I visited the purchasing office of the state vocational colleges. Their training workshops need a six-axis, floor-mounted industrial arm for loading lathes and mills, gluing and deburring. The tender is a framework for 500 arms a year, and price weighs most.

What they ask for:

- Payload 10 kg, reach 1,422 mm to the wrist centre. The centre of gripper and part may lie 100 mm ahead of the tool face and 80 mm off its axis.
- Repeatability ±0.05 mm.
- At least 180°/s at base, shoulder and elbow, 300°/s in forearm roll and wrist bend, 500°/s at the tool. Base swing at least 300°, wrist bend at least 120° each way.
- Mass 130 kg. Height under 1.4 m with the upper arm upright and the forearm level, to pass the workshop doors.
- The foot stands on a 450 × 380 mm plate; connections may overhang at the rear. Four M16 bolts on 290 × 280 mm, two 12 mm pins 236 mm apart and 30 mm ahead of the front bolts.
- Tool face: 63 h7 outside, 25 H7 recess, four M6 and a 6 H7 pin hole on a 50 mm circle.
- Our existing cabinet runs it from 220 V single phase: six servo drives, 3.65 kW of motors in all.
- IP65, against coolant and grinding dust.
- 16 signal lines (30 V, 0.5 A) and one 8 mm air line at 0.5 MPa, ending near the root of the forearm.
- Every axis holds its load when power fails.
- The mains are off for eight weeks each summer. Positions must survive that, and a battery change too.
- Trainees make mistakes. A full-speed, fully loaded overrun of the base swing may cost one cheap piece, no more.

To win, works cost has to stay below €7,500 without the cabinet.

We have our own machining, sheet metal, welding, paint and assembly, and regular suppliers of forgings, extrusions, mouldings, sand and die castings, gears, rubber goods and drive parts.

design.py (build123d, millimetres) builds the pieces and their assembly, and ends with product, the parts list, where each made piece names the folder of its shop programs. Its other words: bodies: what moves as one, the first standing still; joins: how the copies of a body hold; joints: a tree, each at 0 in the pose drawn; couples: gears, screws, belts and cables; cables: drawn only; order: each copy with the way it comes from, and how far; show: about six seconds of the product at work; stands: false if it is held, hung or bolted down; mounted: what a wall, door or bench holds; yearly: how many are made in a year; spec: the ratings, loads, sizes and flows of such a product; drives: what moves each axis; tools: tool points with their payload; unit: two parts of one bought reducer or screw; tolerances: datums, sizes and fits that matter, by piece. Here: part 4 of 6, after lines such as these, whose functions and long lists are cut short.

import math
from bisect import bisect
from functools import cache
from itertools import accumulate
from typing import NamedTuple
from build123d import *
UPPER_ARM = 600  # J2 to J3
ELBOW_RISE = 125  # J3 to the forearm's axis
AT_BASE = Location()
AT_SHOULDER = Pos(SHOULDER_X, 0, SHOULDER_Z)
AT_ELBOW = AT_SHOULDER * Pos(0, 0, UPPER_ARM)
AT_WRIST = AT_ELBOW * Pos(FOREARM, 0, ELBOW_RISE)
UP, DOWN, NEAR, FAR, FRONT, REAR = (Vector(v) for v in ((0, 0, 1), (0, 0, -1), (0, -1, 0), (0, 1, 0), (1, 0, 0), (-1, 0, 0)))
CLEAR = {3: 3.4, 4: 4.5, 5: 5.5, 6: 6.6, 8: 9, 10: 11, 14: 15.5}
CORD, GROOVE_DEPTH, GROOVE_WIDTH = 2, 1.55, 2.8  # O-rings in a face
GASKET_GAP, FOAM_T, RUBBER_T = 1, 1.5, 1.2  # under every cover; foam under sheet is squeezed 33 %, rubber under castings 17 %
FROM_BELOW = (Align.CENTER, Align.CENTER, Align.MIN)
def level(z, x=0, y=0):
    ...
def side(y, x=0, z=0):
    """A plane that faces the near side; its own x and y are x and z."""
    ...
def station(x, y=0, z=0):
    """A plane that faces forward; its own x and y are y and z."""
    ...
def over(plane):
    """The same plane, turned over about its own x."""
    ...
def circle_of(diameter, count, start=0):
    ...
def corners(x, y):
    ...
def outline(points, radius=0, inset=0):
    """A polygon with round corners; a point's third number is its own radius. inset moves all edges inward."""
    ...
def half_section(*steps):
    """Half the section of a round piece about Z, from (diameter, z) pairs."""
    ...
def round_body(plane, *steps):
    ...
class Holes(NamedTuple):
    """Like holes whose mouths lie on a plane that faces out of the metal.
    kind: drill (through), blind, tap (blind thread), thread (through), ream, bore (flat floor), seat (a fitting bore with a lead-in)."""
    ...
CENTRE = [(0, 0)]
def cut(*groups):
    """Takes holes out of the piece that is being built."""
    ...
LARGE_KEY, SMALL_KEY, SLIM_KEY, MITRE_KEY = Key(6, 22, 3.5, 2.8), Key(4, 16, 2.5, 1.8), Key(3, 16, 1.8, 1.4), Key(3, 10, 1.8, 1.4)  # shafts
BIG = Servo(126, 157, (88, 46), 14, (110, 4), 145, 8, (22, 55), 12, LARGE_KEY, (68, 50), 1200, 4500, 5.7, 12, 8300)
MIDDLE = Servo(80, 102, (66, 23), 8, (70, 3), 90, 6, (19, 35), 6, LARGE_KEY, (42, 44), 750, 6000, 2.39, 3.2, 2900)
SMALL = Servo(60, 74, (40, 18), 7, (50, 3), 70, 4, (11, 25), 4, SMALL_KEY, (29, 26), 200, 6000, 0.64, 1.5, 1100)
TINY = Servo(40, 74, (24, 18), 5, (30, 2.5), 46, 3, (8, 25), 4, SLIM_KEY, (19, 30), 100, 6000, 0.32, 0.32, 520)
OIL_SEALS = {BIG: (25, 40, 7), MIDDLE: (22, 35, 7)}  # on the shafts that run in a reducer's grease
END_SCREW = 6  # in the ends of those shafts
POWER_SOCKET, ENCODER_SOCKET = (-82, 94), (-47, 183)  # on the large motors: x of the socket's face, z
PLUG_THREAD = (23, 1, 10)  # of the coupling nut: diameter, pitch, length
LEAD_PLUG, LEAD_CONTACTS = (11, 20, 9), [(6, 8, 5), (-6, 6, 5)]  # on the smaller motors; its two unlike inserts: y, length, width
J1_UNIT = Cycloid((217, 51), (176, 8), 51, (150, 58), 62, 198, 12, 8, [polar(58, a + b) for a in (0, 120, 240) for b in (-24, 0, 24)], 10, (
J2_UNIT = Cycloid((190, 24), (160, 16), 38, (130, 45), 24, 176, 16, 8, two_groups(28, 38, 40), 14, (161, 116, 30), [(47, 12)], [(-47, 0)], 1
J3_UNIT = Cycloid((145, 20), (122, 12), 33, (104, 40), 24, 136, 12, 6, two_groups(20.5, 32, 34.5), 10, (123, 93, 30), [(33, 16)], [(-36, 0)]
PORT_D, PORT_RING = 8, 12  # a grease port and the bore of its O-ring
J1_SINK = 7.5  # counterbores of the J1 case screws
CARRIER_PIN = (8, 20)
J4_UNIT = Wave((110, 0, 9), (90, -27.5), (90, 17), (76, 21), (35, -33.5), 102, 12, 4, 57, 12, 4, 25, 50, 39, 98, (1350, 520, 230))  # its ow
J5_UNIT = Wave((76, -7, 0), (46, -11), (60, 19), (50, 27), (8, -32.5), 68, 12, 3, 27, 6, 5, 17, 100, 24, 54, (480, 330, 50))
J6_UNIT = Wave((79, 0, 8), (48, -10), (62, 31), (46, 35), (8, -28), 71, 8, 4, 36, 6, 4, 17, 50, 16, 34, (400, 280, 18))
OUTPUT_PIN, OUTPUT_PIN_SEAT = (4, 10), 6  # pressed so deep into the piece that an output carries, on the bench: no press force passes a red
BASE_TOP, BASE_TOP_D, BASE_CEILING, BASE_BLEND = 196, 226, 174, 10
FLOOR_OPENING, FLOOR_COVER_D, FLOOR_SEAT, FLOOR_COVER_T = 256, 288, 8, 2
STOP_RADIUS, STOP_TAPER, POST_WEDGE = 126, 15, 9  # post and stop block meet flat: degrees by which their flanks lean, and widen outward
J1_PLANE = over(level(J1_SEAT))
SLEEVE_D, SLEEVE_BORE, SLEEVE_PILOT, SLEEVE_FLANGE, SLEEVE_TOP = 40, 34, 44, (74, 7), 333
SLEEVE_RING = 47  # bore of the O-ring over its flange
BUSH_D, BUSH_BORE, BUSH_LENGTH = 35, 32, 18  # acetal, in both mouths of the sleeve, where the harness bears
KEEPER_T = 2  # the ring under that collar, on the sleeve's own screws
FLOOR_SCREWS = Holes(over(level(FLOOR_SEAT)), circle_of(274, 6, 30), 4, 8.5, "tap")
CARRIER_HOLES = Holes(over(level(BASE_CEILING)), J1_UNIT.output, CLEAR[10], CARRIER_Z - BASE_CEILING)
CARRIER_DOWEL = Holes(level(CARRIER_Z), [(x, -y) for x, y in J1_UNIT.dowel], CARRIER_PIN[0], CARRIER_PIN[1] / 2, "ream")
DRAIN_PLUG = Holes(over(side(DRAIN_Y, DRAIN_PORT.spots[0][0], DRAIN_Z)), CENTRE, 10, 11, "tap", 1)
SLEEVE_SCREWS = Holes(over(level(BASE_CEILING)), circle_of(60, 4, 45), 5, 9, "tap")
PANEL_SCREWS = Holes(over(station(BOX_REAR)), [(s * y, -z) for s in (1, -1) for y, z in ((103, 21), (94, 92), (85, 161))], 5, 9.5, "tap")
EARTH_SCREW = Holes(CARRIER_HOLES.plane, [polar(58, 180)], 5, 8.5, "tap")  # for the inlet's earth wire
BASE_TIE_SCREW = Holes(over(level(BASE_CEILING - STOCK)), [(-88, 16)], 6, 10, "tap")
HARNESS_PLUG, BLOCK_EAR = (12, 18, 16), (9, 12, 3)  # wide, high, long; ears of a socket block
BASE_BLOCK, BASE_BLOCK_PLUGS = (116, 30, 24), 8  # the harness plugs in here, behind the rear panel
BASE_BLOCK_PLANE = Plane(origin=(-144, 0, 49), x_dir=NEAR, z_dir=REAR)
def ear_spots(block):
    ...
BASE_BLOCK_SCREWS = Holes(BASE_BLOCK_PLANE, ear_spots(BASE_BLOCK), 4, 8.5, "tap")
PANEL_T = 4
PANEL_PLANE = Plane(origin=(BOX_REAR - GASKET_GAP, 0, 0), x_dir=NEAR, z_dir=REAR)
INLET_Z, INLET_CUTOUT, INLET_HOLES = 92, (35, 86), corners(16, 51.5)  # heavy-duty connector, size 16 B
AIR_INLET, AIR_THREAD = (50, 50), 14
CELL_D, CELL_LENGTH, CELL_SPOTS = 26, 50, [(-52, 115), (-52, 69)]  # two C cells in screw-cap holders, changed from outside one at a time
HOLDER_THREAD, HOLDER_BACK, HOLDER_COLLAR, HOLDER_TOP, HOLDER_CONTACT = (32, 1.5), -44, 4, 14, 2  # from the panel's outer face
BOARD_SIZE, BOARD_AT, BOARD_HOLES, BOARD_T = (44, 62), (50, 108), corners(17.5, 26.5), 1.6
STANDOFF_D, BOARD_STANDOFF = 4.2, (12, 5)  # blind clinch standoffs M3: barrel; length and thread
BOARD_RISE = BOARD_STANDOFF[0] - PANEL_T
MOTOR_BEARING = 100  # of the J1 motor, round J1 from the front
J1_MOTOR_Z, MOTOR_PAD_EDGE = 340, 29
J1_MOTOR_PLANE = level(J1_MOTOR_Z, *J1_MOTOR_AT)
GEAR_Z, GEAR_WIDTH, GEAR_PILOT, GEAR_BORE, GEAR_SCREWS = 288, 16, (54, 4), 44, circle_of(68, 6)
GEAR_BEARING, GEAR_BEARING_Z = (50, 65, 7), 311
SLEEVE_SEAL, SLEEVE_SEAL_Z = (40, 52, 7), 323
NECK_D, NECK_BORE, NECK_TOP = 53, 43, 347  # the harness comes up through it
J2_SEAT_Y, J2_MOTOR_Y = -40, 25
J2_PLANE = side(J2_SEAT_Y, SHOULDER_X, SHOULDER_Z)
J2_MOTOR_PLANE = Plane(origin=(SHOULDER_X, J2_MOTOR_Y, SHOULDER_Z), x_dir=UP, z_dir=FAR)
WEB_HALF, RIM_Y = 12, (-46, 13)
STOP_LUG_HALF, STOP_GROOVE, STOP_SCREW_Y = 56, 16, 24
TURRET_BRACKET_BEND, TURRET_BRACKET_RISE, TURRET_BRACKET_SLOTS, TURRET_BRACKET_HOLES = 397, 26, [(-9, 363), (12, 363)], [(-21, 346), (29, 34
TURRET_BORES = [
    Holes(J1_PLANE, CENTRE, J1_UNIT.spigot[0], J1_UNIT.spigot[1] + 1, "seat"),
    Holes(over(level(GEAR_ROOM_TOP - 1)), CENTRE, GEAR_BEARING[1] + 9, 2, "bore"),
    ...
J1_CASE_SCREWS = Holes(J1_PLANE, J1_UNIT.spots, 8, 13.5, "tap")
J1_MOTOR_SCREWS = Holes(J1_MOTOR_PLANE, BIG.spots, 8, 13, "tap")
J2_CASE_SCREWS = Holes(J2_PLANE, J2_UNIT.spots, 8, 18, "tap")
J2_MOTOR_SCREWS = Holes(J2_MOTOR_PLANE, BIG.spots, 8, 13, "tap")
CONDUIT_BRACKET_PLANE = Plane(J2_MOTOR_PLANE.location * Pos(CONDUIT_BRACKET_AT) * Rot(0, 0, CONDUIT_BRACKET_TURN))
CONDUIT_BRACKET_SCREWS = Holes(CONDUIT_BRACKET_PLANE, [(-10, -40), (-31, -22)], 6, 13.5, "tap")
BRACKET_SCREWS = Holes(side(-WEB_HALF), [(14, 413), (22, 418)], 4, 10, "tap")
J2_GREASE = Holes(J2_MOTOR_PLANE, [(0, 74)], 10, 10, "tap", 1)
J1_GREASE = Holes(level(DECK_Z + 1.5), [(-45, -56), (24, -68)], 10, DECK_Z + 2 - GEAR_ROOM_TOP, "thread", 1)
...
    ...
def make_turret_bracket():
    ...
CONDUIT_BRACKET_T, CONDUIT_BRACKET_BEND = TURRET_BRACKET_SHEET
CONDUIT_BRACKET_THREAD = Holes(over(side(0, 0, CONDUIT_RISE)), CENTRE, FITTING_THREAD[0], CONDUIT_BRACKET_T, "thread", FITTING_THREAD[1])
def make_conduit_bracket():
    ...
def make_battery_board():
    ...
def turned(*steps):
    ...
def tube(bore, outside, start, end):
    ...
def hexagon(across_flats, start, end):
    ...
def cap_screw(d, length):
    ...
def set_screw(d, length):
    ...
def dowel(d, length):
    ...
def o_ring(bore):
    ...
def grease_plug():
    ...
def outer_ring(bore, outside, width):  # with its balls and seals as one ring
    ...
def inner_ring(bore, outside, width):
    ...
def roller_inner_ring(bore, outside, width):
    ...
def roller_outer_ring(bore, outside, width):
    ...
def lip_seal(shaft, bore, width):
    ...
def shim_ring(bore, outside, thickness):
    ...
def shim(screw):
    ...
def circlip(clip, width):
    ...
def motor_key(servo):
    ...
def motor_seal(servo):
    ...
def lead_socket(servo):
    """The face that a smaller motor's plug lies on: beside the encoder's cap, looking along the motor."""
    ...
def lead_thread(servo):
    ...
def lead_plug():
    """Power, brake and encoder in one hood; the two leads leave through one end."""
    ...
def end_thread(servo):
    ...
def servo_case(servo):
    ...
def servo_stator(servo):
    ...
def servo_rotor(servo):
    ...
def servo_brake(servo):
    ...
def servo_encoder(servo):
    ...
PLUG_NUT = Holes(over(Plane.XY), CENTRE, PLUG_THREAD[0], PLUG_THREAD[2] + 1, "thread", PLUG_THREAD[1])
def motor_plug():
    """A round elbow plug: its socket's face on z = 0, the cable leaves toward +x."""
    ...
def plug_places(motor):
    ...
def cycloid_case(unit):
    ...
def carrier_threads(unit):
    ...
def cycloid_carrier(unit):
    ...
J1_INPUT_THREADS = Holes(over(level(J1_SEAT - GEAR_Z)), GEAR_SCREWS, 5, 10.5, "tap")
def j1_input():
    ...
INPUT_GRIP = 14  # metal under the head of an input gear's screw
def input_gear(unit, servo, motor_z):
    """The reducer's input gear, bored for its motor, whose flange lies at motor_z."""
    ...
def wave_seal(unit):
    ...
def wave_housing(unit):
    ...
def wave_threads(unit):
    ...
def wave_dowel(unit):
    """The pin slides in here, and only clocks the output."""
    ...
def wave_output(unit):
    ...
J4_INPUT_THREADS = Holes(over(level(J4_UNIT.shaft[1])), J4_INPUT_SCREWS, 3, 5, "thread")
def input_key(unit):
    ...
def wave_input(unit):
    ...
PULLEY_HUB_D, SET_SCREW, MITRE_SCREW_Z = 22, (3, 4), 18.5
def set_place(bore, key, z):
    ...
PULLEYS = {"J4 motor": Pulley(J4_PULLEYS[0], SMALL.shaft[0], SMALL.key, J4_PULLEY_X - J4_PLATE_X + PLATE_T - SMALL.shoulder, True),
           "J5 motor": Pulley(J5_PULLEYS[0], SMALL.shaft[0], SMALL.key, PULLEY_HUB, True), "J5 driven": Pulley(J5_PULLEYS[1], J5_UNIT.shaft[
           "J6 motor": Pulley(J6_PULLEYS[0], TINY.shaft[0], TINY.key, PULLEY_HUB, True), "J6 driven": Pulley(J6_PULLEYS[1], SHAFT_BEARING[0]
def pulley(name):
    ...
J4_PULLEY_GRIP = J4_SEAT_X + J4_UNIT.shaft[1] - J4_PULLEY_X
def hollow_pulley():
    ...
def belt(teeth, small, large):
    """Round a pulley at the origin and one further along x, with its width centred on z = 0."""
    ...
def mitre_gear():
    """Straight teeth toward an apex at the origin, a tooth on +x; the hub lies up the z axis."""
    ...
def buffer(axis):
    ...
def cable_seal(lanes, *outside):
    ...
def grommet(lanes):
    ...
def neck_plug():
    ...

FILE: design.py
def lead_clamp():
    seat = LEAD_CLAMP_SEAT.d
    return cable_seal(LEAD_LANES, (seat + 0.6, 0), (seat + 0.6, LEAD_CLAMP_T - 2), (seat - 1, LEAD_CLAMP_T))


@cache
def conduit_fitting():
    thread, _, length = FITTING_THREAD
    with BuildPart() as fitting:
        revolve(half_section((0, -length), (thread, -length), (thread, 0), (36, 0), (36, FITTING_LENGTH - 2), (33, FITTING_LENGTH), (0, FITTING_LENGTH)), Axis.Z)
        add(hexagon(36.5, 0, 6))
        cut(Holes(level(FITTING_LENGTH), CENTRE, CONDUIT_D, FITTING_SOCKET, "seat"), Holes(level(FITTING_LENGTH), CENTRE, FITTING_BORE, FITTING_LENGTH + length))
    return fitting.part


@cache
def conduit_insert():
    return cable_seal(TRUNK_LANES, (FITTING_BORE + 1.8, -5), (FITTING_BORE + 1.8, FITTING_LENGTH - FITTING_SOCKET - 1))


BASE_BUNDLE = max(d + 2 * math.hypot(*place) for d, place in SLEEVE_LANES)


def cable_tie(bundle):
    (width, thick), (hole, eye), (x, z) = TIE_STRAP, TIE_EYE, tie_middle(bundle)
    with BuildPart() as tie:
        with BuildSketch(side(0, x, z)):
            for radius, mode in ((bundle / 2 + thick, Mode.ADD), (bundle / 2, Mode.SUBTRACT)):
                Circle(radius, mode=mode)
                Rectangle(radius, radius, align=Align.MAX, mode=mode)
        extrude(amount=width / 2, both=True)
        with Locations((hole + TIE_HEAD[0] / 2, 0, 0)):
            Box(*TIE_HEAD, align=FROM_BELOW)
        with BuildSketch():
            Circle(hole)
            Rectangle(hole + 1, 1.4 * hole, align=(Align.MIN, Align.CENTER))
            Circle(hole / 2, mode=Mode.SUBTRACT)
        extrude(amount=eye)
    return tie.part


def make_clip_band():
    r, b = CLIP_D / 2 + CLIP_LINER + CLIP_T / 2, CLIP_BEND + CLIP_T / 2  # to the middle of the band: the loop, the upper leg's bend
    zl, zu = r + CLIP_T / 2, 1.5 * CLIP_T + 0.2
    fall = math.asin((zl - zu - b) / (r + b))
    xb = (r + b) * math.cos(fall)
    deg = math.degrees(fall)
    with BuildPart() as band:
        with BuildLine(Plane.XZ) as path:
            Line((CLIP_END, CLIP_T / 2), (0, CLIP_T / 2))
            CenterArc((0, zl), r, -90, -270 - deg)
            CenterArc((xb, zu + b), b, 180 - deg, 90 + deg)
            Line((xb, zu), (CLIP_END, zu))
        with BuildSketch(Plane(origin=(CLIP_END, 0, CLIP_T / 2), x_dir=(0, 1, 0), z_dir=(-1, 0, 0))):
            Rectangle(CLIP_W, CLIP_T)
        sweep(path=path.line)
        with Locations((CLIP_HX, 0)):
            Cylinder(CLIP_HOLE / 2, 10, mode=Mode.SUBTRACT)
        fillet(band.edges().filter_by(Axis.Z).group_by(Axis.X)[-1], 0.4 * CLIP_W)  # the legs' rounded ends
    return band.part


def make_clip_liner():
    r = CLIP_D / 2 + CLIP_LINER  # the band's inside
    zl = r + CLIP_T
    with BuildPart() as liner:
        with BuildSketch(Plane.YZ) as channel:  # a channel that grips the band's edges
            with Locations((0, (CLIP_T + CLIP_LINER - 0.8) / 2)):
                Rectangle(CLIP_WIDE, CLIP_T + CLIP_LINER + 0.8)
            with Locations((0, CLIP_T / 2)):
                Rectangle(CLIP_W + 0.1, CLIP_T + 0.1, mode=Mode.SUBTRACT)
            with Locations((0, -0.5)):
                Rectangle(CLIP_W - 4, 1.2, mode=Mode.SUBTRACT)
        extrude(amount=CLIP_RUN)
        revolve(channel.sketch, axis=Axis((0, 0, zl), (0, 1, 0)), revolution_arc=CLIP_ARC)
        split(bisect_by=Plane.XY)  # the screw presses the lips flat on the face below
    return liner.part


EARTH_WASHER_T, LUG_RING, LUG_BARREL, LUG_SLEEVE = 0.6, (5.3, 9.5, 0.8), (4, 6.5, 11.3), (4.9, 7.3, 17.8)  # ring terminal M5: hole, outside, thickness; diameter, from, to
LUG_AXIS = station(0, 0, LUG_BARREL[0] / 2)


def ring_terminal():
    (hole, outside, thick), (barrel, start, end) = LUG_RING, LUG_BARREL
    with BuildPart() as lug:
        with BuildSketch():
            Circle(outside / 2)
            Rectangle(start + 0.6, 0.85 * barrel, align=(Align.MIN, Align.CENTER))
            Circle(hole / 2, mode=Mode.SUBTRACT)
        extrude(amount=thick)
        add(round_body(LUG_AXIS, (barrel - 2 * thick, start), (barrel, start), (barrel, end), (barrel - 2 * thick, end)))
    return lug.part


INLET_BODY, INLET_FLANGE, LEVER_PIVOT = (43, 94, 33), (43, 113, 4), (23, 20)
LEVER = [(19, 14), (15, 20), (19, 27), (29, 30), (27, 40), (34, 42), (47, 39), (58, 38), (58, 33), (46, 29), (30, 15)]  # its cheek: up from the inlet's middle, out from the panel


def inlet_housing():
    with BuildPart() as housing:
        extrude(outline(corners(INLET_FLANGE[0] / 2, INLET_FLANGE[1] / 2), 4), amount=INLET_FLANGE[2])
        extrude(outline(corners(INLET_BODY[0] / 2, INLET_BODY[1] / 2), 5), amount=INLET_BODY[2])
        with Locations(*[Plane(origin=(0, s * LEVER_PIVOT[0], LEVER_PIVOT[1]), z_dir=FRONT) for s in (1, -1)]):
            Cylinder(2.5, INLET_BODY[0] + 7)
        extrude(outline(corners(17, 42), 2), amount=INLET_BODY[2], mode=Mode.SUBTRACT)
        split(bisect_by=level(GASKET_GAP))
        cut(Holes(level(INLET_FLANGE[2]), INLET_HOLES, CLEAR[4], INLET_FLANGE[2]))
    return housing.part


def inlet_gasket():
    return plate(outline(corners(INLET_FLANGE[0] / 2, INLET_FLANGE[1] / 2), 4), RUBBER_T, [outline(corners(INLET_CUTOUT[0] / 2, INLET_CUTOUT[1] / 2), 2), *openings(INLET_HOLES, CLEAR[4])])


INLET_MODULES = [(31.5, 3, 1, 6), (10.5, 3, 1, 6), (-10.5, 6, 3, 3), (-31.5, 9, 4, 2)]  # height, columns, rows and size of the main contacts


def inlet_insert():
    with BuildPart() as insert:
        extrude(level(-12) * outline(corners(17, 42), 2), amount=INLET_BODY[2] + 14)
        for y, columns, rows, size in INLET_MODULES:
            with Locations((0, y, INLET_BODY[2] + 2)):
                with GridLocations(30 / columns, 16 / rows, columns, rows):
                    Box(size, size, 16, mode=Mode.SUBTRACT)
    return insert.part


@cache
def inlet_lever():
    half = INLET_BODY[0] / 2 + 0.3
    with BuildPart() as lever:
        extrude(Plane.YZ * outline(LEVER, 1.5).cut(Pos(*LEVER_PIVOT) * disc(5.1)), amount=half + 2, both=True)
        with Locations((0, 0, 25)):
            Box(2 * half, 104, 50, mode=Mode.SUBTRACT)
        with Locations((0, 64, 35.5)):  # thumb tab
            Box(26, 16, 2.5)
    return lever.part


@cache
def air_union():
    with BuildPart() as union:
        revolve(half_section((0, -20), (12, -20), (12, -14), (AIR_THREAD, -14), (AIR_THREAD, 11), (12, 11), (12, 13), (14, 13), (14, 14.5), (0, 14.5)), Axis.Z)
        add(hexagon(16, 0, 7))
        Hole(4)
    return union.part


def user_socket():
    with BuildPart() as socket:
        revolve(half_section((0, -20), (26, -20), (26, -12), (USER_SOCKET[1], -12), (USER_SOCKET[1], 0), (46, 0), (46, 4), (52, 4), (52, 15), (48, 18), (0, 18)), Axis.Z)
        cut(Holes(level(18), circle_of(18, 8) + CENTRE, 3, 0.6, "bore"))
    return socket.part


def gland_body():
    with BuildPart() as gland:
        revolve(half_section((0, -9), (USER_GLAND[1], -9), (USER_GLAND[1], 4), (26, 4), (26, 12), (22, 16), (0, 16)), Axis.Z)
        add(hexagon(24, 0, 5))
        Hole(8.5)
    return gland.part


CELL_FROM, CAP_FROM = HOLDER_TOP - HOLDER_CONTACT - CELL_LENGTH, HOLDER_COLLAR + 1
CAP_THREAD = Holes(over(level(CAP_FROM)), CENTRE, HOLDER_THREAD[0], HOLDER_TOP - CAP_FROM, "thread", HOLDER_THREAD[1])


@cache
def cell_holder():
    thread, bore = HOLDER_THREAD[0], CELL_D + 0.6
    with BuildPart() as holder:
        revolve(half_section((0, HOLDER_BACK), (thread - 2, HOLDER_BACK), (thread - 2, -10), (thread, -10), (thread, HOLDER_TOP), (0, HOLDER_TOP)), Axis.Z)
        add(hexagon(36, 0, HOLDER_COLLAR))
        revolve(half_section((0, CELL_FROM), (10, CELL_FROM), (10, CELL_FROM - 4), (bore, CELL_FROM - 4), (bore, HOLDER_TOP), (0, HOLDER_TOP)), Axis.Z, mode=Mode.SUBTRACT)
    return holder.part


@cache
def cell_cap():
    with BuildPart() as cap:
        revolve(half_section((0, CAP_FROM), (38, CAP_FROM), (38, HOLDER_TOP + 3), (36, HOLDER_TOP + 4), (0, HOLDER_TOP + 4)), Axis.Z)
        with PolarLocations(19.5, 12):  # grip
            Cylinder(1.5, 2 * (HOLDER_TOP + 4), mode=Mode.SUBTRACT)
        cut(CAP_THREAD)
        add(round_body(level(HOLDER_TOP), (0, 0), (8, 0), (8, -HOLDER_CONTACT), (0, -HOLDER_CONTACT)))
    return cap.part


@cache
def cell():
    return turned((0, CELL_FROM), (CELL_D, CELL_FROM), (CELL_D, CELL_FROM + CELL_LENGTH - 1.5), (7, CELL_FROM + CELL_LENGTH - 1.5), (7, CELL_FROM + CELL_LENGTH), (0, CELL_FROM + CELL_LENGTH))


def standoff_thread(length, thread):
    return Holes(level(length), CENTRE, 3, thread, "bore")


def standoff(length, thread):
    with BuildPart() as post:
        Cylinder(STANDOFF_D / 2, length, align=FROM_BELOW)
        cut(standoff_thread(length, thread))
    return post.part


def block_plug(size, count, k):
    """The foot of a plug, on the +y side of a socket block; a half number lies between two."""
    return Vector((HARNESS_PLUG[0] + 1) * (k - (count - 1) / 2), size[1] / 2, size[2] / 2)


def socket_block(size, count):  # drawn in one with the plugs that stand in it
    wide, high, long = HARNESS_PLUG
    with BuildPart() as block:
        Box(*size, align=FROM_BELOW)
        with Locations(*[block_plug(size, count, k) for k in range(count)]):
            Box(wide, long, high, align=(Align.CENTER, Align.MIN, Align.CENTER))
            with Locations((0, 0, high / 2)):  # latch
                Box(6, long, 3)
        Box(size[0] + 2 * BLOCK_EAR[0], *BLOCK_EAR[1:], align=FROM_BELOW)
        cut(Holes(level(BLOCK_EAR[2]), ear_spots(size), CLEAR[4], BLOCK_EAR[2]))
    return block.part


# ================================================================ where things stand
def at(link, plane):
    return link * plane.location


def on(place, holes, grip=0):
    return [place * p for p in holes.places(grip)]


def spin(angle):
    return Rot(0, 0, angle)


TURNED_OVER, ON_GASKET = Rot(180, 0, 0), Pos(0, 0, GASKET_GAP)
FOAM_BED, RUBBER_BED = (Pos(0, 0, (GASKET_GAP - free) / 2) for free in (FOAM_T, RUBBER_T))  # gaskets are drawn at their free thickness
AT_PANEL, PANEL_INSIDE = PANEL_PLANE.location, PANEL_PLANE.location * Rot(0, 180, 0)
AT_INLET = AT_PANEL * Pos(0, INLET_Z, PANEL_T)
AT_CELLS, AT_BOARD = [AT_PANEL * Pos(x, y, PANEL_T) for x, y in CELL_SPOTS], PANEL_INSIDE * Pos(-BOARD_AT[0], BOARD_AT[1], BOARD_RISE)
AT_EARTHS = [EARTH_SCREW.places()[0] * spin(90), on(AT_SHOULDER, ARM_EARTH)[0] * spin(-90)]
AT_EARTH_LUGS = [place * Pos(0, 0, EARTH_WASHER_T) for place in AT_EARTHS]
AT_BASE_TIE, AT_ELBOW_TIE = BASE_TIE_SCREW.places()[0] * spin(-90), on(AT_ELBOW, ELBOW_TIE_SCREW)[0] * spin(90)
AT_AIR_CLIP = on(AT_ELBOW, AIR_CLIP_SCREW)[0] * spin(AIR_CLIP_TURN) * Pos(-CLIP_HX, 0)

REDUCER = {1: J1_PLANE.location, 2: J2_PLANE.location, 3: at(AT_ELBOW, J3_PLANE), 4: at(AT_ELBOW, J4_PLANE), 5: at(AT_WRIST, J5_PLANE), 6: at(AT_WRIST, J6_PLANE)}
MOTOR = {1: J1_MOTOR_PLANE.location, 2: J2_MOTOR_PLANE.location, 3: at(AT_ELBOW, J3_MOTOR_PLANE), 4: at(AT_ELBOW, J4_MOTOR_PLANE), 5: at(AT_WRIST, J5_MOTOR_PLANE), 6: at(AT_WRIST, J6_MOTOR_PLANE)}
SERVO = {1: BIG, 2: BIG, 3: MIDDLE, 4: SMALL, 5: SMALL, 6: TINY}
UNIT = {1: J1_UNIT, 2: J2_UNIT, 3: J3_UNIT, 4: J4_UNIT, 5: J5_UNIT, 6: J6_UNIT}
CASE = {**MOTOR, 4: MOTOR[4] * spin(-90)}  # the plug of the J4 motor lies below
AT_LEAD_PLUG = {axis: at(CASE[axis], lead_socket(SERVO[axis])) for axis in (3, 4, 5, 6)}
ROTOR = {**MOTOR, 1: MOTOR[1] * spin(MOTOR_BEARING + 180)}  # a tooth of the pinion points into a gap of the centre gear
AT_PINION = ROTOR[1] * Pos(0, 0, PINION_Z - J1_MOTOR_Z)
INPUT_GEAR = {2: REDUCER[2] * spin(90), 3: REDUCER[3] * spin(-90)}
MOTOR_Z = {2: J2_SEAT_Y - J2_MOTOR_Y, 3: J3_SEAT_Y - J3_MOTOR_Y}
AT_PLATE = {axis: MOTOR[axis] * Pos(0, 0, -PLATE_T) for axis in MOTOR_PLATES}
AT_CROSS_SHAFT = at(AT_WRIST, side(0)) * spin(180)
AT_PULLEY = {**{f"J{axis} motor": MOTOR[axis] * TURNED_OVER * Pos(0, 0, SERVO[axis].shoulder + PULLEYS[f"J{axis} motor"].hub) for axis in (4, 5, 6)},
             "J4 driven": at(AT_ELBOW, station(J4_PULLEY_X, 0, ELBOW_RISE)), "J5 driven": at(AT_WRIST, side(PULLEY_Y + PULLEY_LENGTH)), "J6 driven": AT_CROSS_SHAFT * Pos(0, 0, PULLEY_Y)}
AT_BELT = {4: at(AT_ELBOW, station(J4_PULLEY_X + PULLEY_LENGTH / 2, J4_MOTOR_AT[0], ELBOW_RISE + J4_MOTOR_AT[1])) * spin(180 + J4_BELT_ANGLE),
           5: at(AT_WRIST, side(PULLEY_Y + PULLEY_LENGTH / 2, J5_MOTOR_X)), 6: at(AT_WRIST, side(-PULLEY_Y - PULLEY_LENGTH / 2, J6_MOTOR_X))}
AT_HUB, AT_TUBE, AT_TRUNNION = at(AT_ELBOW, HUB_PLANE), at(AT_ELBOW, TUBE_PLANE), at(AT_WRIST, side(BODY_NEAR_Y))
J6_MESH = spin(180 / MITRE_TEETH)  # a gap of the J6 mitre gear takes a tooth of the other
AT_J6_MITRE = at(AT_WRIST, station(0)) * J6_MESH
AT_TOOL, AT_SIDE_PLATE = REDUCER[6] * Pos(0, 0, J6_UNIT.out[1]), at(AT_ELBOW, side(SIDE_PLATE_Y - GASKET_GAP))
AT_STOP_BLOCK = J1_PLANE.location * Pos(STOP_RADIUS, 0, -STOP_GROOVE)
LOOP_LEAN = math.degrees(math.atan2(ELBOW_INLET.origin.X, ELBOW_INLET.origin.Z + UPPER_ARM - ARM_CABLE_Z[1]))  # of the loop past J3
AT_FITTINGS = [place * spin(angle) for place, angle in zip([*on(AT_SHOULDER, ARM_CABLE_HOLES), at(AT_ELBOW, ELBOW_INLET), *on(CONDUIT_BRACKET_PLANE.location, CONDUIT_BRACKET_THREAD)], (180, 0, 180 + 2 * LOOP_LEAN, 95))]
AT_LEAD_CLAMP = at(AT_WRIST, station(FORK_REAR + TUBE_SPIGOT[1]))
IN_GROOVE = Pos(0, 0, CORD / 2 - GROOVE_DEPTH)  # an O-ring's middle, under the face that has its groove
CARRIER_FACE = {axis: REDUCER[axis] * Pos(0, 0, UNIT[axis].carrier[1]) * IN_GROOVE for axis in (1, 2, 3)}

# Cap screws, class 12.9: thread, length, places. All of them, and the set screws, go in with medium thread locker, which also seals
# the threads that run through a wall. Those over rubber gaskets are tightened to 0.8 N m only.
SCREWS = {
    "Floor cover screw": (4, 10, on(AT_BASE, FLOOR_SCREWS, GASKET_GAP + FLOOR_COVER_T)),
    "Panel screw": (5, 12, on(AT_BASE, PANEL_SCREWS, GASKET_GAP + PANEL_T)),
    "Inlet screw": (4, 8, on(AT_PANEL, INLET_SCREWS, INLET_FLANGE[2])),
    "Socket block screw": (4, 10, on(AT_BASE, BASE_BLOCK_SCREWS, BLOCK_EAR[2])),
    "Board screw": (3, 6, [AT_BOARD * Pos(x, y, BOARD_T) for x, y in BOARD_HOLES]),
    "Earth screw": (5, 8, [place * Pos(0, 0, LUG_RING[2]) for place in AT_EARTH_LUGS]),
    "Base tie screw": (6, 10, on(AT_BASE, BASE_TIE_SCREW, TIE_EYE[1])),
    "Conduit bracket screw": (6, 16, on(AT_BASE, CONDUIT_BRACKET_SCREWS, CONDUIT_BRACKET_T)),
    "Air tube clip screw": (5, 10, on(AT_ELBOW, AIR_CLIP_SCREW, CLIP_LEGS + CLIP_WASHER[2])),
    "Elbow tie screw": (6, 10, on(AT_ELBOW, ELBOW_TIE_SCREW, TIE_EYE[1])),
    **{f"J{axis} plug screw": (3, 16, [place * Pos(0, 0, LEAD_PLUG[2])]) for axis, place in AT_LEAD_PLUG.items()},
    "Sleeve screw": (5, 16, on(AT_BASE, SLEEVE_SCREWS, SLEEVE_FLANGE[1] + KEEPER_T)),
    "J1 carrier screw": (10, 35, on(AT_BASE, CARRIER_HOLES)),
    "J1 case screw": (8, 55, on(AT_BASE, J1_CASE_SCREWS, J1_UNIT.flange[1] - J1_SINK)),
    "Centre gear screw": (5, 20, on(Pos(0, 0, GEAR_Z), GEAR_DRILLING[1])),
    "Pinion screw, thread lock": (END_SCREW, 16, [AT_PINION * TURNED_OVER * Pos(0, 0, PINION_WASHER[1])]),
    "J1 motor screw": (8, 25, on(AT_BASE, J1_MOTOR_SCREWS, BIG.flange)),
    "Stop block screw": (8, 20, on(AT_STOP_BLOCK, STOP_HOLES)),
    "Turret bracket screw, thread lock": (4, 12, on(AT_BASE, BRACKET_SCREWS, TURRET_BRACKET_T)),
    "J2 case screw": (8, 40, on(AT_BASE, J2_CASE_SCREWS, J2_UNIT.flange[1])),
    "J2 motor screw": (8, 25, on(AT_BASE, J2_MOTOR_SCREWS, BIG.flange)),
    "J2 input screw": (END_SCREW, 25, on(MOTOR[2], end_thread(BIG), INPUT_GRIP)),
    "J2 carrier screw": (14, 40, on(AT_SHOULDER, HUB_HOLES[0], HUBS[0][2][2])),
    "J3 carrier screw": (10, 35, on(AT_SHOULDER, HUB_HOLES[1], HUBS[1][2][2])),
    "Hub bracket screw, thread lock": (4, 10, [p for holes in HUB_BRACKET_SCREWS for p in on(AT_SHOULDER, holes, HUB_BRACKET_T)]),
    "J3 case screw": (6, 35, on(AT_ELBOW, J3_CASE_SCREWS, J3_UNIT.flange[1])),
    "J3 motor screw": (6, 20, on(AT_ELBOW, J3_MOTOR_SCREWS, MIDDLE.flange)),
    "J3 input screw": (END_SCREW, 25, on(MOTOR[3], end_thread(MIDDLE), INPUT_GRIP)),
    "J4 housing screw": (4, 20, on(AT_ELBOW, J4_CASE_SCREWS, J4_SLEEVE_SEAT)),
    "J4 pulley screw": (3, 12, on(REDUCER[4], J4_INPUT_THREADS, J4_PULLEY_GRIP)),
    "J4 motor screw": (4, 12, on(AT_PLATE[4], motor_plate_tapping(4), SMALL.flange)),
    "J4 plate screw": (5, 12, on(AT_ELBOW, J4_PLATE_SCREWS, PLATE_T)),
    "Harness plug screw": (4, 10, on(AT_ELBOW, JUNCTION_SCREWS, BLOCK_EAR[2])),
    "Elbow cover screw": (4, 12, on(AT_ELBOW, ELBOW_COVER_SCREWS, COVER_SEAT)),
    "Side plate screw": (4, 12, on(AT_ELBOW, SIDE_PLATE_SCREWS, GASKET_GAP + SIDE_PLATE_T)),
    "J4 hub screw": (4, 20, on(AT_HUB, HUB_DRILLING[0])),
    "Guard screw": (3, 10, on(AT_HUB, HUB_DRILLING[1], GUARD_FLANGE[1])),
    "Tube root screw": (5, 20, on(AT_HUB, HUB_DRILLING[2], TUBE_FLANGE)),
    "Tube end screw": (5, 20, on(AT_WRIST, FORK_SCREWS, TUBE_FLANGE)),
    "J5 housing screw": (3, 14, on(AT_WRIST, J5_CASE_SCREWS, -J5_UNIT.flange[1])),
    "J5 output screw": (5, 16, on(REDUCER[5], wave_threads(J5_UNIT), J5_OUT_Y - BODY_WALL_Y)),
    "J5 motor screw": (4, 12, on(AT_PLATE[5], motor_plate_tapping(5), SMALL.flange)),
    "J5 plate screw": (4, 10, on(AT_WRIST, J5_PLATE_SCREWS, PLATE_T)),
    "J6 motor screw": (3, 10, on(AT_PLATE[6], motor_plate_tapping(6), TINY.flange)),
    "J6 plate screw": (4, 10, on(AT_WRIST, J6_PLATE_SCREWS, PLATE_T)),
    "J5 cover screw": (4, 16, on(AT_WRIST, FAR_COVER_SCREWS, GASKET_GAP + WRIST_COVER_SEAT)),
    "J6 cover screw": (4, 16, on(AT_WRIST, NEAR_COVER_SCREWS, GASKET_GAP + WRIST_COVER_SEAT)),
    "Trunnion screw": (3, 12, on(AT_TRUNNION, TRUNNION_HOLES)),
    "J6 housing screw": (4, 16, on(AT_WRIST, J6_CASE_SCREWS, J6_UNIT.flange[2])),
    "Tool flange screw": (4, 16, on(AT_TOOL, TOOL_DRILLING[3])),
}


def screws(name):
    d, length, places = SCREWS[name]
    return [place * cap_screw(d, length) for place in places]


def hub_washers(k):
    bore, outside, thick = HUBS[k][2]
    return [place * tube(bore, outside, 0, thick) for place in on(AT_SHOULDER, HUB_HOLES[k])]


def pulley_screw(name):
    size = PULLEYS[name]
    return AT_PULLEY[name] * set_place(size.bore, size.key, size.screw_z) * set_screw(*SET_SCREW)


def mitre_screw(place):
    return place * set_place(MITRE_BORE, MITRE_KEY, MITRE_SCREW_Z) * set_screw(*SET_SCREW)


def output_pin(axis):
    return on(REDUCER[axis], wave_dowel(UNIT[axis]), OUTPUT_PIN_SEAT - OUTPUT_PIN[1])[0] * dowel(*OUTPUT_PIN)


if __name__ == "__main__":
    assembly = Compound(children=[
        AT_BASE * make_base(),  # Base-1
        FLOOR_SCREWS.plane.location * FOAM_BED * make_floor_gasket(),  # Floor gasket-1
        *[place * shim(FLOOR_SCREWS.d) for place in FLOOR_SCREWS.places()],  # Floor shim
        FLOOR_SCREWS.plane.location * ON_GASKET * make_floor_cover(),  # Floor cover-1
        *screws("Floor cover screw"),  # Floor cover screw
        AT_PANEL * Pos(0, 0, -GASKET_GAP) * FOAM_BED * make_panel_gasket(),  # Panel gasket-1
        *[place * shim(PANEL_SCREWS.d) for place in PANEL_SCREWS.places()],  # Panel shim
        AT_PANEL * make_rear_panel(),  # Rear panel-1
        *screws("Panel screw"),  # Panel screw
        AT_INLET * RUBBER_BED * inlet_gasket(),  # Inlet gasket-1
        AT_INLET * inlet_housing(),  # Inlet housing-1
        AT_INLET * inlet_insert(),  # Inlet insert-1
        *[AT_INLET * spin(angle) * inlet_lever() for angle in (0, 180)],  # Inlet lever
        *screws("Inlet screw"),  # Inlet screw
        AT_PANEL * Pos(*AIR_INLET, PANEL_T) * air_union(),  # Air inlet-1
        *[place * cell_holder() for place in AT_CELLS],  # Cell holder
        *[place * cell() for place in AT_CELLS],  # Back-up cell
        *[place * cell_cap() for place in AT_CELLS],  # Cell cap
        BASE_BLOCK_PLANE.location * socket_block(BASE_BLOCK, BASE_BLOCK_PLUGS),  # Base socket block-1
        *screws("Socket block screw"),  # Socket block screw
        *[AT_BOARD * Pos(x, y, -BOARD_STANDOFF[0]) * standoff(*BOARD_STANDOFF) for x, y in BOARD_HOLES],  # Board standoff
        AT_BOARD * make_battery_board(),  # Battery board-1
        *screws("Board screw"),  # Board screw
        *[place * tube(5.3, 10, 0, EARTH_WASHER_T) for place in AT_EARTHS],  # Earth washer
        *[place * ring_terminal() for place in AT_EARTH_LUGS],  # Earth terminal
        *[at(place, LUG_AXIS) * tube(LUG_BARREL[0], *LUG_SLEEVE) for place in AT_EARTH_LUGS],  # Earth terminal sleeve
        *screws("Earth screw"),  # Earth screw
        AT_BASE_TIE * cable_tie(BASE_BUNDLE),  # Base cable tie-1
        *screws("Base tie screw"),  # Base tie screw
        *[holes.places()[0] * buffer(1) for holes in J1_BUFFERS],  # J1 buffer
        CARRIER_DOWEL.places(-CARRIER_DOWEL.depth)[0] * dowel(*CARRIER_PIN),  # J1 dowel-1
        DRAIN_PLUG.places(-1)[0] * set_screw(10, 8),  # J1 drain plug-1
        Pos(0, 0, BASE_CEILING) * make_j1_cable_sleeve(),  # J1 cable sleeve-1
        Pos(0, 0, SLEEVE_TOP - BUSH_LENGTH) * make_sleeve_bush(),  # Sleeve bush-1
        Pos(0, 0, BASE_CEILING - SLEEVE_FLANGE[1]) * make_lower_sleeve_bush(),  # Lower sleeve bush-1
        SLEEVE_SCREWS.plane.offset(SLEEVE_FLANGE[1]).location * make_bush_keeper(),  # Bush keeper-1
        *screws("Sleeve screw"),  # Sleeve screw
        SLEEVE_SCREWS.plane.location * IN_GROOVE * o_ring(SLEEVE_RING),  # Sleeve O-ring-1
        REDUCER[1] * cycloid_case(J1_UNIT),  # J1 reducer case-1
        REDUCER[1] * cycloid_carrier(J1_UNIT),  # J1 reducer carrier-1
        REDUCER[1] * j1_input(),  # J1 reducer input-1
        REDUCER[1] * TURNED_OVER * IN_GROOVE * o_ring(J1_UNIT.rings[0]),  # J1 case O-ring-1
        CARRIER_FACE[1] * o_ring(J1_UNIT.rings[1]),  # J1 carrier O-ring-1
        CARRIER_FACE[1] * o_ring(J1_UNIT.rings[2]),  # J1 inner O-ring-1
        CARRIER_FACE[1] * Pos(J1_UNIT.ports[0]) * o_ring(PORT_RING),  # J1 port O-ring-1
        *screws("J1 case screw"),  # J1 case screw
        *screws("J1 carrier screw"),  # J1 carrier screw
        AT_BASE * make_turret(),  # Turret-1
        Pos(0, 0, NECK_TOP) * neck_plug(),  # Sleeve cable seal-1
        CONDUIT_BRACKET_PLANE.location * make_conduit_bracket(),  # Conduit bracket-1
        *screws("Conduit bracket screw"),  # Conduit bracket screw
        Pos(0, 0, GEAR_Z) * make_j1_centre_gear(),  # J1 centre gear-1
        *screws("Centre gear screw"),  # Centre gear screw
        Pos(0, 0, GEAR_BEARING_Z) * outer_ring(*GEAR_BEARING),  # Centre gear bearing outer ring-1
        Pos(0, 0, GEAR_BEARING_Z) * inner_ring(*GEAR_BEARING),  # Centre gear bearing inner ring-1
        TURRET_BORES[-1].plane.location * lip_seal(*SLEEVE_SEAL),  # Sleeve seal-1
        MOTOR[1] * servo_case(BIG),  # J1 motor case-1
        MOTOR[1] * servo_stator(BIG),  # J1 motor stator-1
        ROTOR[1] * servo_rotor(BIG),  # J1 motor rotor-1
        MOTOR[1] * servo_brake(BIG),  # J1 motor brake-1
        MOTOR[1] * servo_encoder(BIG),  # J1 motor encoder-1
        MOTOR[1] * motor_seal(BIG),  # J1 motor seal-1
        ROTOR[1] * motor_key(BIG),  # J1 motor key-1
        MOTOR[1] * TURNED_OVER * IN_GROOVE * o_ring(BIG.pilot[0] + 2),  # J1 motor O-ring-1
        *[place * motor_plug() for place in plug_places(J1_MOTOR_PLANE)],  # J1 motor plug
        *screws("J1 motor screw"),  # J1 motor screw
        AT_PINION * make_j1_pinion(),  # J1 pinion-1
        AT_PINION * TURNED_OVER * make_pinion_washer(),  # Pinion washer-1
        *screws("Pinion screw, thread lock"),  # Pinion screw, thread lock
        AT_STOP_BLOCK * make_j1_stop_block(),  # J1 stop block-1
        *screws("Stop block screw"),  # Stop block screw
        side(-WEB_HALF, 0, TURRET_BRACKET_BEND).location * make_turret_bracket(),  # Turret bracket-1
        *screws("Turret bracket screw, thread lock"),  # Turret bracket screw, thread lock
        *[place * set_screw(10, 8) for place in J1_GREASE.places(-1.5) + J2_GREASE.places()],  # Turret grease plug
        *[holes.places()[0] * buffer(2) for holes in J2_BUFFERS],  # J2 buffer
        REDUCER[2] * cycloid_case(J2_UNIT),  # J2 reducer case-1
        REDUCER[2] * cycloid_carrier(J2_UNIT),  # J2 reducer carrier-1
        INPUT_GEAR[2] * input_gear(J2_UNIT, SERVO[2], MOTOR_Z[2]),  # J2 reducer input-1
        REDUCER[2] * TURNED_OVER * IN_GROOVE * o_ring(J2_UNIT.rings[0]),  # J2 case O-ring-1
        CARRIER_FACE[2] * o_ring(J2_UNIT.rings[1]),  # J2 carrier O-ring-1
        CARRIER_FACE[2] * o_ring(J2_UNIT.rings[2]),  # J2 inner O-ring-1
        CARRIER_FACE[2] * Pos(J2_UNIT.ports[0]) * o_ring(PORT_RING),  # J2 port O-ring-1
        *hub_washers(0),  # J2 carrier washer
        *screws("J2 case screw"),  # J2 case screw
        *screws("J2 carrier screw"),  # J2 carrier screw
        *screws("J2 input screw"),  # J2 input screw
        MOTOR[2] * servo_case(BIG),  # J2 motor case-1
        MOTOR[2] * servo_stator(BIG),  # J2 motor stator-1
        ROTOR[2] * servo_rotor(BIG),  # J2 motor rotor-1
        MOTOR[2] * servo_brake(BIG),  # J2 motor brake-1
        MOTOR[2] * servo_encoder(BIG),  # J2 motor encoder-1
        MOTOR[2] * motor_seal(BIG),  # J2 motor seal-1
        ROTOR[2] * motor_key(BIG),  # J2 motor key-1
        MOTOR[2] * TURNED_OVER * IN_GROOVE * o_ring(BIG.pilot[0] + 2),  # J2 motor O-ring-1
        *[place * motor_plug() for place in plug_places(J2_MOTOR_PLANE)],  # J2 motor plug
        *screws("J2 motor screw"),  # J2 motor screw
        AT_SHOULDER * make_upper_arm(),  # Upper arm-1
        *[at(AT_SHOULDER, plane) * make_hub_bracket() for plane in HUB_BRACKET_PLANES],  # Hub bracket
        *screws("Hub bracket screw, thread lock"),  # Hub bracket screw, thread lock
        *[on(AT_SHOULDER, holes)[0] * grease_plug() for holes in HUB_GREASE],  # Hub grease plug
        *[on(AT_SHOULDER, holes, -holes.depth)[0] * dowel(*CARRIER_PIN) for holes in HUB_DOWELS],  # Hub dowel
        *[place * conduit_fitting() for place in AT_FITTINGS],  # Conduit fitting
        *[place * conduit_insert() for place in AT_FITTINGS],  # Conduit insert
        REDUCER[3] * cycloid_case(J3_UNIT),  # J3 reducer case-1
        REDUCER[3] * cycloid_carrier(J3_UNIT),  # J3 reducer carrier-1
        INPUT_GEAR[3] * input_gear(J3_UNIT, SERVO[3], MOTOR_Z[3]),  # J3 reducer input-1
        REDUCER[3] * TURNED_OVER * IN_GROOVE * o_ring(J3_UNIT.rings[0]),  # J3 case O-ring-1
        CARRIER_FACE[3] * o_ring(J3_UNIT.rings[1]),  # J3 carrier O-ring-1
        CARRIER_FACE[3] * o_ring(J3_UNIT.rings[2]),  # J3 inner O-ring-1
        CARRIER_FACE[3] * Pos(J3_UNIT.ports[0]) * o_ring(PORT_RING),  # J3 port O-ring-1
        *hub_washers(1),  # J3 carrier washer
        *screws("J3 case screw"),  # J3 case screw
        *screws("J3 carrier screw"),  # J3 carrier screw
        *screws("J3 input screw"),  # J3 input screw
        MOTOR[3] * servo_case(MIDDLE),  # J3 motor case-1
        MOTOR[3] * servo_stator(MIDDLE),  # J3 motor stator-1
        ROTOR[3] * servo_rotor(MIDDLE),  # J3 motor rotor-1
        MOTOR[3] * servo_brake(MIDDLE),  # J3 motor brake-1
        MOTOR[3] * servo_encoder(MIDDLE),  # J3 motor encoder-1
        MOTOR[3] * motor_seal(MIDDLE),  # J3 motor seal-1
        ROTOR[3] * motor_key(MIDDLE),  # J3 motor key-1
        MOTOR[3] * TURNED_OVER * IN_GROOVE * o_ring(MIDDLE.pilot[0] + 2),  # J3 motor O-ring-1
        *screws("J3 motor screw"),  # J3 motor screw
        AT_LEAD_PLUG[3] * lead_plug(),  # J3 motor plug-1
        *screws("J3 plug screw"),  # J3 plug screw
        AT_ELBOW * make_elbow_housing(),  # Elbow housing-1
        at(AT_ELBOW, SEAM) * RUBBER_BED * make_elbow_gasket(),  # Elbow gasket-1
        at(AT_ELBOW, SEAM) * make_elbow_cover(),  # Elbow cover-1
        *screws("Elbow cover screw"),  # Elbow cover screw
        on(AT_ELBOW, J3_GREASE)[0] * grease_plug(),  # Elbow grease plug-1

        *[on(AT_ELBOW, holes)[0] * buffer(3) for holes in J3_BUFFERS],  # J3 buffer
        at(AT_ELBOW, J3_LEAD_INLET) * grommet(J3_LANES),  # Elbow grommet-1
        AT_ELBOW * Pos(*JUNCTION_AT) * socket_block(JUNCTION, JUNCTION_PLUGS),  # Harness plug-1
        *screws("Harness plug screw"),  # Harness plug screw
        AT_ELBOW_TIE * cable_tie(WRIST_BUNDLE),  # Elbow cable tie-1
        *screws("Elbow tie screw"),  # Elbow tie screw
        AT_AIR_CLIP * make_clip_band(),  # Air tube clip band-1
        AT_AIR_CLIP * make_clip_liner(),  # Air tube clip liner-1
        on(AT_ELBOW, AIR_CLIP_SCREW, CLIP_LEGS)[0] * tube(*CLIP_WASHER[:2], 0, CLIP_WASHER[2]),  # Air tube clip washer-1
        *screws("Air tube clip screw"),  # Air tube clip screw
        at(AT_ELBOW, SIDE_PLATE_SCREWS.plane) * FOAM_BED * make_side_gasket(),  # Side gasket-1
        *[place * shim(SIDE_PLATE_SCREWS.d) for place in on(AT_ELBOW, SIDE_PLATE_SCREWS)],  # Side shim
        AT_SIDE_PLATE * make_elbow_side_plate(),  # Elbow side plate-1
        *screws("Side plate screw"),  # Side plate screw
        AT_SIDE_PLATE * Pos(*USER_SOCKET[0], SIDE_PLATE_T) * user_socket(),  # User socket-1
        AT_SIDE_PLATE * Pos(*USER_GLAND[0], SIDE_PLATE_T) * gland_body(),  # Loom gland-1
        AT_SIDE_PLATE * Pos(*USER_GLAND[0], SIDE_PLATE_T) * tube(0, 17, 0, 15),  # Loom gland insert-1
        AT_SIDE_PLATE * Pos(*USER_AIR[0], SIDE_PLATE_T) * air_union(),  # Air outlet-1
        REDUCER[4] * wave_housing(J4_UNIT),  # J4 reducer housing-1
        REDUCER[4] * wave_output(J4_UNIT),  # J4 reducer output-1
        REDUCER[4] * wave_seal(J4_UNIT),  # J4 reducer seal-1
        REDUCER[4] * wave_input(J4_UNIT),  # J4 reducer input-1
        *screws("J4 housing screw"),  # J4 housing screw
        output_pin(4),  # J4 output dowel-1
        REDUCER[4] * make_j4_bearing_spacer(),  # J4 bearing spacer-1
        REDUCER[4] * make_j4_bearing_sleeve(),  # J4 bearing sleeve-1
        REDUCER[4] * Pos(0, 0, J4_BEARING_FROM) * roller_outer_ring(*J4_BEARING),  # J4 support bearing outer ring-1
        REDUCER[4] * Pos(0, 0, J4_BEARING_FROM) * roller_inner_ring(*J4_BEARING),  # J4 support bearing inner ring-1
        at(AT_ELBOW, NECK_SEAT.plane) * make_j4_neck_ring(),  # J4 neck ring-1
        CASE[4] * servo_case(SMALL),  # J4 motor case-1
        MOTOR[4] * servo_stator(SMALL),  # J4 motor stator-1
        ROTOR[4] * servo_rotor(SMALL),  # J4 motor rotor-1
        MOTOR[4] * servo_brake(SMALL),  # J4 motor brake-1
        MOTOR[4] * servo_encoder(SMALL),  # J4 motor encoder-1
        *screws("J4 motor screw"),  # J4 motor screw
        ROTOR[4] * motor_key(SMALL),  # J4 motor key-1
        AT_LEAD_PLUG[4] * lead_plug(),  # J4 motor plug-1
        *screws("J4 plug screw"),  # J4 plug screw
        AT_PLATE[4] * make_j4_motor_plate(),  # J4 motor plate-1
        *screws("J4 plate screw"),  # J4 plate screw
        AT_PULLEY["J4 motor"] * pulley("J4 motor"),  # J4 motor pulley-1
        pulley_screw("J4 motor"),  # J4 motor set screw-1
        AT_BELT[4] * belt(J4_BELT, *J4_PULLEYS),  # J4 belt-1
        AT_PULLEY["J4 driven"] * hollow_pulley(),  # J4 driven pulley-1
        *screws("J4 pulley screw"),  # J4 pulley screw
        AT_HUB * make_j4_hub(),  # J4 hub-1
        *screws("J4 hub screw"),  # J4 hub screw
        AT_HUB * Pos(0, 0, HUB_WEB[1]) * make_j4_cable_guard(),  # J4 cable guard-1
        *screws("Guard screw"),  # Guard screw
        AT_TUBE * make_forearm_tube(),  # Forearm tube-1
        *screws("Tube root screw"),  # Tube root screw
        *screws("Tube end screw"),  # Tube end screw
        *[place * dowel(4, 12) for place in on(AT_HUB, HUB_DRILLING[3], -7) + on(AT_WRIST, FORK_DOWEL, -7)],  # Tube dowel
        AT_WRIST * make_wrist_fork(),  # Wrist fork-1
        AT_LEAD_CLAMP * lead_clamp(),  # Wrist lead clamp-1
        at(AT_WRIST, FAR_COVER_SCREWS.plane) * RUBBER_BED * make_j5_gasket(),  # J5 gasket-1
        at(AT_WRIST, FAR_COVER_SCREWS.plane) * ON_GASKET * make_j5_belt_cover(),  # J5 belt cover-1
        *screws("J5 cover screw"),  # J5 cover screw
        at(AT_WRIST, NEAR_COVER_SCREWS.plane) * RUBBER_BED * make_j6_gasket(),  # J6 gasket-1
        at(AT_WRIST, NEAR_COVER_SCREWS.plane) * ON_GASKET * make_j6_belt_cover(),  # J6 belt cover-1
        *screws("J6 cover screw"),  # J6 cover screw
        REDUCER[5] * wave_housing(J5_UNIT),  # J5 reducer housing-1
        REDUCER[5] * wave_output(J5_UNIT),  # J5 reducer output-1
        REDUCER[5] * wave_seal(J5_UNIT),  # J5 reducer seal-1
        REDUCER[5] * wave_input(J5_UNIT),  # J5 reducer input-1
        *screws("J5 housing screw"),  # J5 housing screw
        output_pin(5),  # J5 output dowel-1
        REDUCER[5] * input_key(J5_UNIT),  # J5 input key-1
        MOTOR[5] * servo_case(SMALL),  # J5 motor case-1
        MOTOR[5] * servo_stator(SMALL),  # J5 motor stator-1
        ROTOR[5] * servo_rotor(SMALL),  # J5 motor rotor-1
        MOTOR[5] * servo_brake(SMALL),  # J5 motor brake-1
        MOTOR[5] * servo_encoder(SMALL),  # J5 motor encoder-1
        *screws("J5 motor screw"),  # J5 motor screw
        ROTOR[5] * motor_key(SMALL),  # J5 motor key-1
        AT_LEAD_PLUG[5] * lead_plug(),  # J5 motor plug-1
        *screws("J5 plug screw"),  # J5 plug screw
        AT_PLATE[5] * make_j5_motor_plate(),  # J5 motor plate-1
        *screws("J5 plate screw"),  # J5 plate screw
        AT_PULLEY["J5 motor"] * pulley("J5 motor"),  # J5 motor pulley-1
        pulley_screw("J5 motor"),  # J5 motor set screw-1
        AT_BELT[5] * belt(J5_BELT, *J5_PULLEYS),  # J5 belt-1
        AT_PULLEY["J5 driven"] * pulley("J5 driven"),  # J5 driven pulley-1
        pulley_screw("J5 driven"),  # J5 driven set screw-1
        AT_WRIST * make_wrist_body(),  # Wrist body-1
        *screws("J5 output screw"),  # J5 output screw
        AT_TRUNNION * make_j5_trunnion(),  # J5 trunnion-1
        *screws("Trunnion screw"),  # Trunnion screw
        at(AT_WRIST, over(side(-FORK_GAP - TRUNNION_SEAL[2]))) * lip_seal(*TRUNNION_SEAL),  # Trunnion seal-1
        AT_TRUNNION * Pos(0, 0, JOURNAL_FROM) * outer_ring(*SUPPORT_BEARING),  # J5 support bearing outer ring-1
        AT_TRUNNION * Pos(0, 0, JOURNAL_FROM) * inner_ring(*SUPPORT_BEARING),  # J5 support bearing inner ring-1
        AT_TRUNNION * Pos(0, 0, JOURNAL_TO) * circlip(SUPPORT_CLIP, 3.9),  # Trunnion circlip-1
        AT_CROSS_SHAFT * make_j6_cross_shaft(),  # J6 cross shaft-1
        *[AT_CROSS_SHAFT * Pos(0, 0, z) * outer_ring(*SHAFT_BEARING) for z in (CROSS_COLLAR, CROSS_OUTER - SHAFT_BEARING[2])],  # Cross shaft bearing outer ring
        *[AT_CROSS_SHAFT * Pos(0, 0, z) * inner_ring(*SHAFT_BEARING) for z in (CROSS_COLLAR, CROSS_OUTER - SHAFT_BEARING[2])],  # Cross shaft bearing inner ring
        AT_CROSS_SHAFT * Pos(0, 0, CROSS_CLIP_Z) * circlip(SHAFT_CLIP, 1.8),  # Cross shaft circlip-1
        AT_CROSS_SHAFT * Pos(0, 0, CROSS_OUTER) * shim_ring(*END_SHIM),  # Cross shaft shim-1
        AT_CROSS_SHAFT * key_place(*CROSS_KEYS[0]) * parallel_key(MITRE_KEY),  # Driving mitre key-1
        AT_CROSS_SHAFT * key_place(*CROSS_KEYS[1]) * parallel_key(SLIM_KEY),  # J6 pulley key-1
        *[place * Pos(0, 0, MITRE_BACK) * shim_ring(*MITRE_SHIM) for place in (AT_CROSS_SHAFT, AT_J6_MITRE)],  # Mitre shim
        AT_CROSS_SHAFT * mitre_gear(),  # Driving mitre gear-1
        mitre_screw(AT_CROSS_SHAFT),  # Driving mitre set screw-1
        AT_J6_MITRE * mitre_gear(),  # Driven mitre gear-1
        mitre_screw(AT_J6_MITRE),  # Driven mitre set screw-1
        REDUCER[6] * wave_housing(J6_UNIT),  # J6 reducer housing-1
        REDUCER[6] * wave_output(J6_UNIT),  # J6 reducer output-1
        REDUCER[6] * wave_seal(J6_UNIT),  # J6 reducer seal-1
        REDUCER[6] * J6_MESH * wave_input(J6_UNIT),  # J6 reducer input-1
        *screws("J6 housing screw"),  # J6 housing screw
        REDUCER[6] * J6_MESH * input_key(J6_UNIT),  # J6 input key-1
        MOTOR[6] * servo_case(TINY),  # J6 motor case-1
        MOTOR[6] * servo_stator(TINY),  # J6 motor stator-1
        ROTOR[6] * servo_rotor(TINY),  # J6 motor rotor-1
        MOTOR[6] * servo_brake(TINY),  # J6 motor brake-1
        MOTOR[6] * servo_encoder(TINY),  # J6 motor encoder-1
        *screws("J6 motor screw"),  # J6 motor screw
        ROTOR[6] * motor_key(TINY),  # J6 motor key-1
        AT_LEAD_PLUG[6] * lead_plug(),  # J6 motor plug-1
        *screws("J6 plug screw"),  # J6 plug screw
        AT_PLATE[6] * make_j6_motor_plate(),  # J6 motor plate-1
        *screws("J6 plate screw"),  # J6 plate screw
        AT_PULLEY["J6 motor"] * pulley("J6 motor"),  # J6 motor pulley-1
        pulley_screw("J6 motor"),  # J6 motor set screw-1
        AT_BELT[6] * belt(J6_BELT, *J6_PULLEYS),  # J6 belt-1
        AT_PULLEY["J6 driven"] * pulley("J6 driven"),  # J6 driven pulley-1
        pulley_screw("J6 driven"),  # J6 driven set screw-1
        AT_TOOL * make_tool_flange(),  # Tool flange-1
        *screws("Tool flange screw"),  # Tool flange screw
        output_pin(6),  # Tool flange dowel-1
    ])


# ================================================================ the product
WHITE, BLACK = "#e6e6ee paint", "#1a1a1c paint"
COUNTS = {**{name: len(places) for name, (_, _, places) in SCREWS.items()}, "Inlet lever": 2, "Board standoff": 4, "Floor shim": 6, "Panel shim": 6, "Side shim": 3, "J2 carrier washer": 6, "J3 carrier washer": 6,
          "J1 buffer": 2, "J2 buffer": 2, "J3 buffer": 2, "J1 motor plug": 2, "J2 motor plug": 2, "Cell holder": 2, "Back-up cell": 2, "Cell cap": 2, "Hub dowel": 2, "Mitre shim": 2, "Conduit fitting": 4, "Conduit insert": 4,
          "Turret grease plug": 3, "Hub bracket": 2, "Hub grease plug": 2, "Tube dowel": 2, "Cross shaft bearing outer ring": 2, "Cross shaft bearing inner ring": 2}


def copies(*names):
    """All copies of these pieces; a name with its number stands for itself."""
    return [copy for name in names for copy in ([name] if name[0] == "@" or name[-1].isdigit() else [f"{name}-{k + 1}" for k in range(COUNTS.get(name, 1))])]


def made(name, material, finish, **words):
    return {name: {"folder": name.lower().replace(" ", "_"), "material": material, "finish": finish, **words}}


def bought(name, sold_as, material, finish, grams, threads=(), **words):
    return {name: {"bought": sold_as, "material": material, "finish": finish, "grams": round(grams, 1), **({"threads": list(threads)} if threads else {}), **words}}


def stud(d, pitch, length):
    return [{"male": True, "d": d, "pitch": pitch, "from": [0, 0, 0], "to": [0, 0, -length]}]


def socket_threads():
    d, pitch, length = PLUG_THREAD
    return [{"male": True, "d": d, "pitch": pitch, "from": [x, 0, z], "to": [x - length, 0, z]} for x, z in (POWER_SOCKET, ENCODER_SOCKET)]


def key_piece(name, key):
    return bought(f"{name} key", f"parallel key DIN 6885 A {key.width} x {key.width} x {key.length}", "steel C45", "bright steel", 0.0075 * key.width**2 * key.length)


def motor_pieces(axis):
    s, name, sealed = SERVO[axis], f"J{axis} motor", SERVO[axis] in OIL_SEALS
    sold_as = f"AC servo motor {s.watts} W 220 V, {s.torque} N m rated, {s.top_speed} rpm at most, IP67, with keyed shaft, {'FKM shaft oil seal, ' * sealed}24 V spring brake {s.brake} N m and 23 bit multi-turn absolute encoder"
    plug = ("circular elbow plug, keyed, with coupling nut, 250 V 23 A", "aluminium", BLACK, 110, PLUG_NUT.threads()) if s is BIG else ("keyed servo motor plug for power, earth, brake and encoder, with sealed hood, 250 V 15 A", "plastic", "black plastic", 4)
    return {**bought(f"{name} case", sold_as, "aluminium", BLACK, 0.27 * s.grams, socket_threads() if s is BIG else lead_thread(s).threads()), **bought(f"{name} stator", sold_as, "electrical steel", "copper", 0.34 * s.grams),
            **bought(f"{name} rotor", sold_as, "steel", "bright steel", 0.23 * s.grams, end_thread(s).threads() if sealed else ()),
            **bought(f"{name} brake", sold_as, "steel", "zinc steel", 0.15 * s.grams), **bought(f"{name} encoder", sold_as, "plastic", "green plastic", 0.01 * s.grams),
            **(bought(f"{name} seal", sold_as, "rubber FKM", "black rubber", 7) if sealed else {}), **key_piece(name, s.key), **bought(f"{name} plug", *plug)}


def cycloid_pieces(axis):
    u, name = UNIT[axis], f"J{axis} reducer"
    sold_as = f"cycloidal reducer{', hollow' * (axis == 1)}, {u.ratio} to 1, {u.rated} N m, with angular contact main bearings and seal"
    return {**bought(f"{name} case", sold_as, "bearing steel", "#c9c9d6 paint", u.grams[0]), **bought(f"{name} carrier", sold_as, "bearing steel", "grey steel", u.grams[1], carrier_threads(u).threads()),
            **bought(f"{name} input", sold_as, "alloy steel", "bright steel", u.grams[2], J1_INPUT_THREADS.threads() if axis == 1 else ()),
            **{f"J{axis} {place} O-ring": {"bought": f"ORING {bore}x{CORD}"} for place, bore in [*zip(("case", "carrier", "inner"), u.rings), ("motor", SERVO[axis].pilot[0] + 2), *[("port", PORT_RING) for _ in u.ports]]}}


def wave_pieces(axis):
    u, name = UNIT[axis], f"J{axis} reducer"
    sold_as = f"strain wave reducer, {'hollow unit' if axis == 4 else 'unit'} {u.size}, {u.ratio} to 1, {u.rated} N m, sealed, with crossed roller bearing, input shaft in two ball bearings and lip seals"
    return {**bought(f"{name} housing", sold_as, "alloy steel", "#d4d4dc paint" if axis == 6 else "grey steel", u.grams[0]), **bought(f"{name} output", sold_as, "bearing steel", "bright steel", u.grams[1], wave_threads(u).threads()),
            **bought(f"{name} input", sold_as, "alloy steel", "bright steel", u.grams[2], J4_INPUT_THREADS.threads() if axis == 4 else ()), **bought(f"{name} seal", sold_as, "rubber FKM", "black rubber", 3)}


def pulley_pieces(name):
    p = PULLEYS[name]
    return {**bought(f"{name} pulley", f"timing pulley HTD 3M, {p.teeth} teeth, 9 mm belt, {'two' if p.flanged else 'no'} flanges, bored {p.bore} H7, with keyway and set screw", "aluminium 6061", "aluminium", 0.7 * p.teeth, p.thread.threads()),
            f"{name} set screw": {"bought": "ISO4026 M{}x{}".format(*SET_SCREW)}}
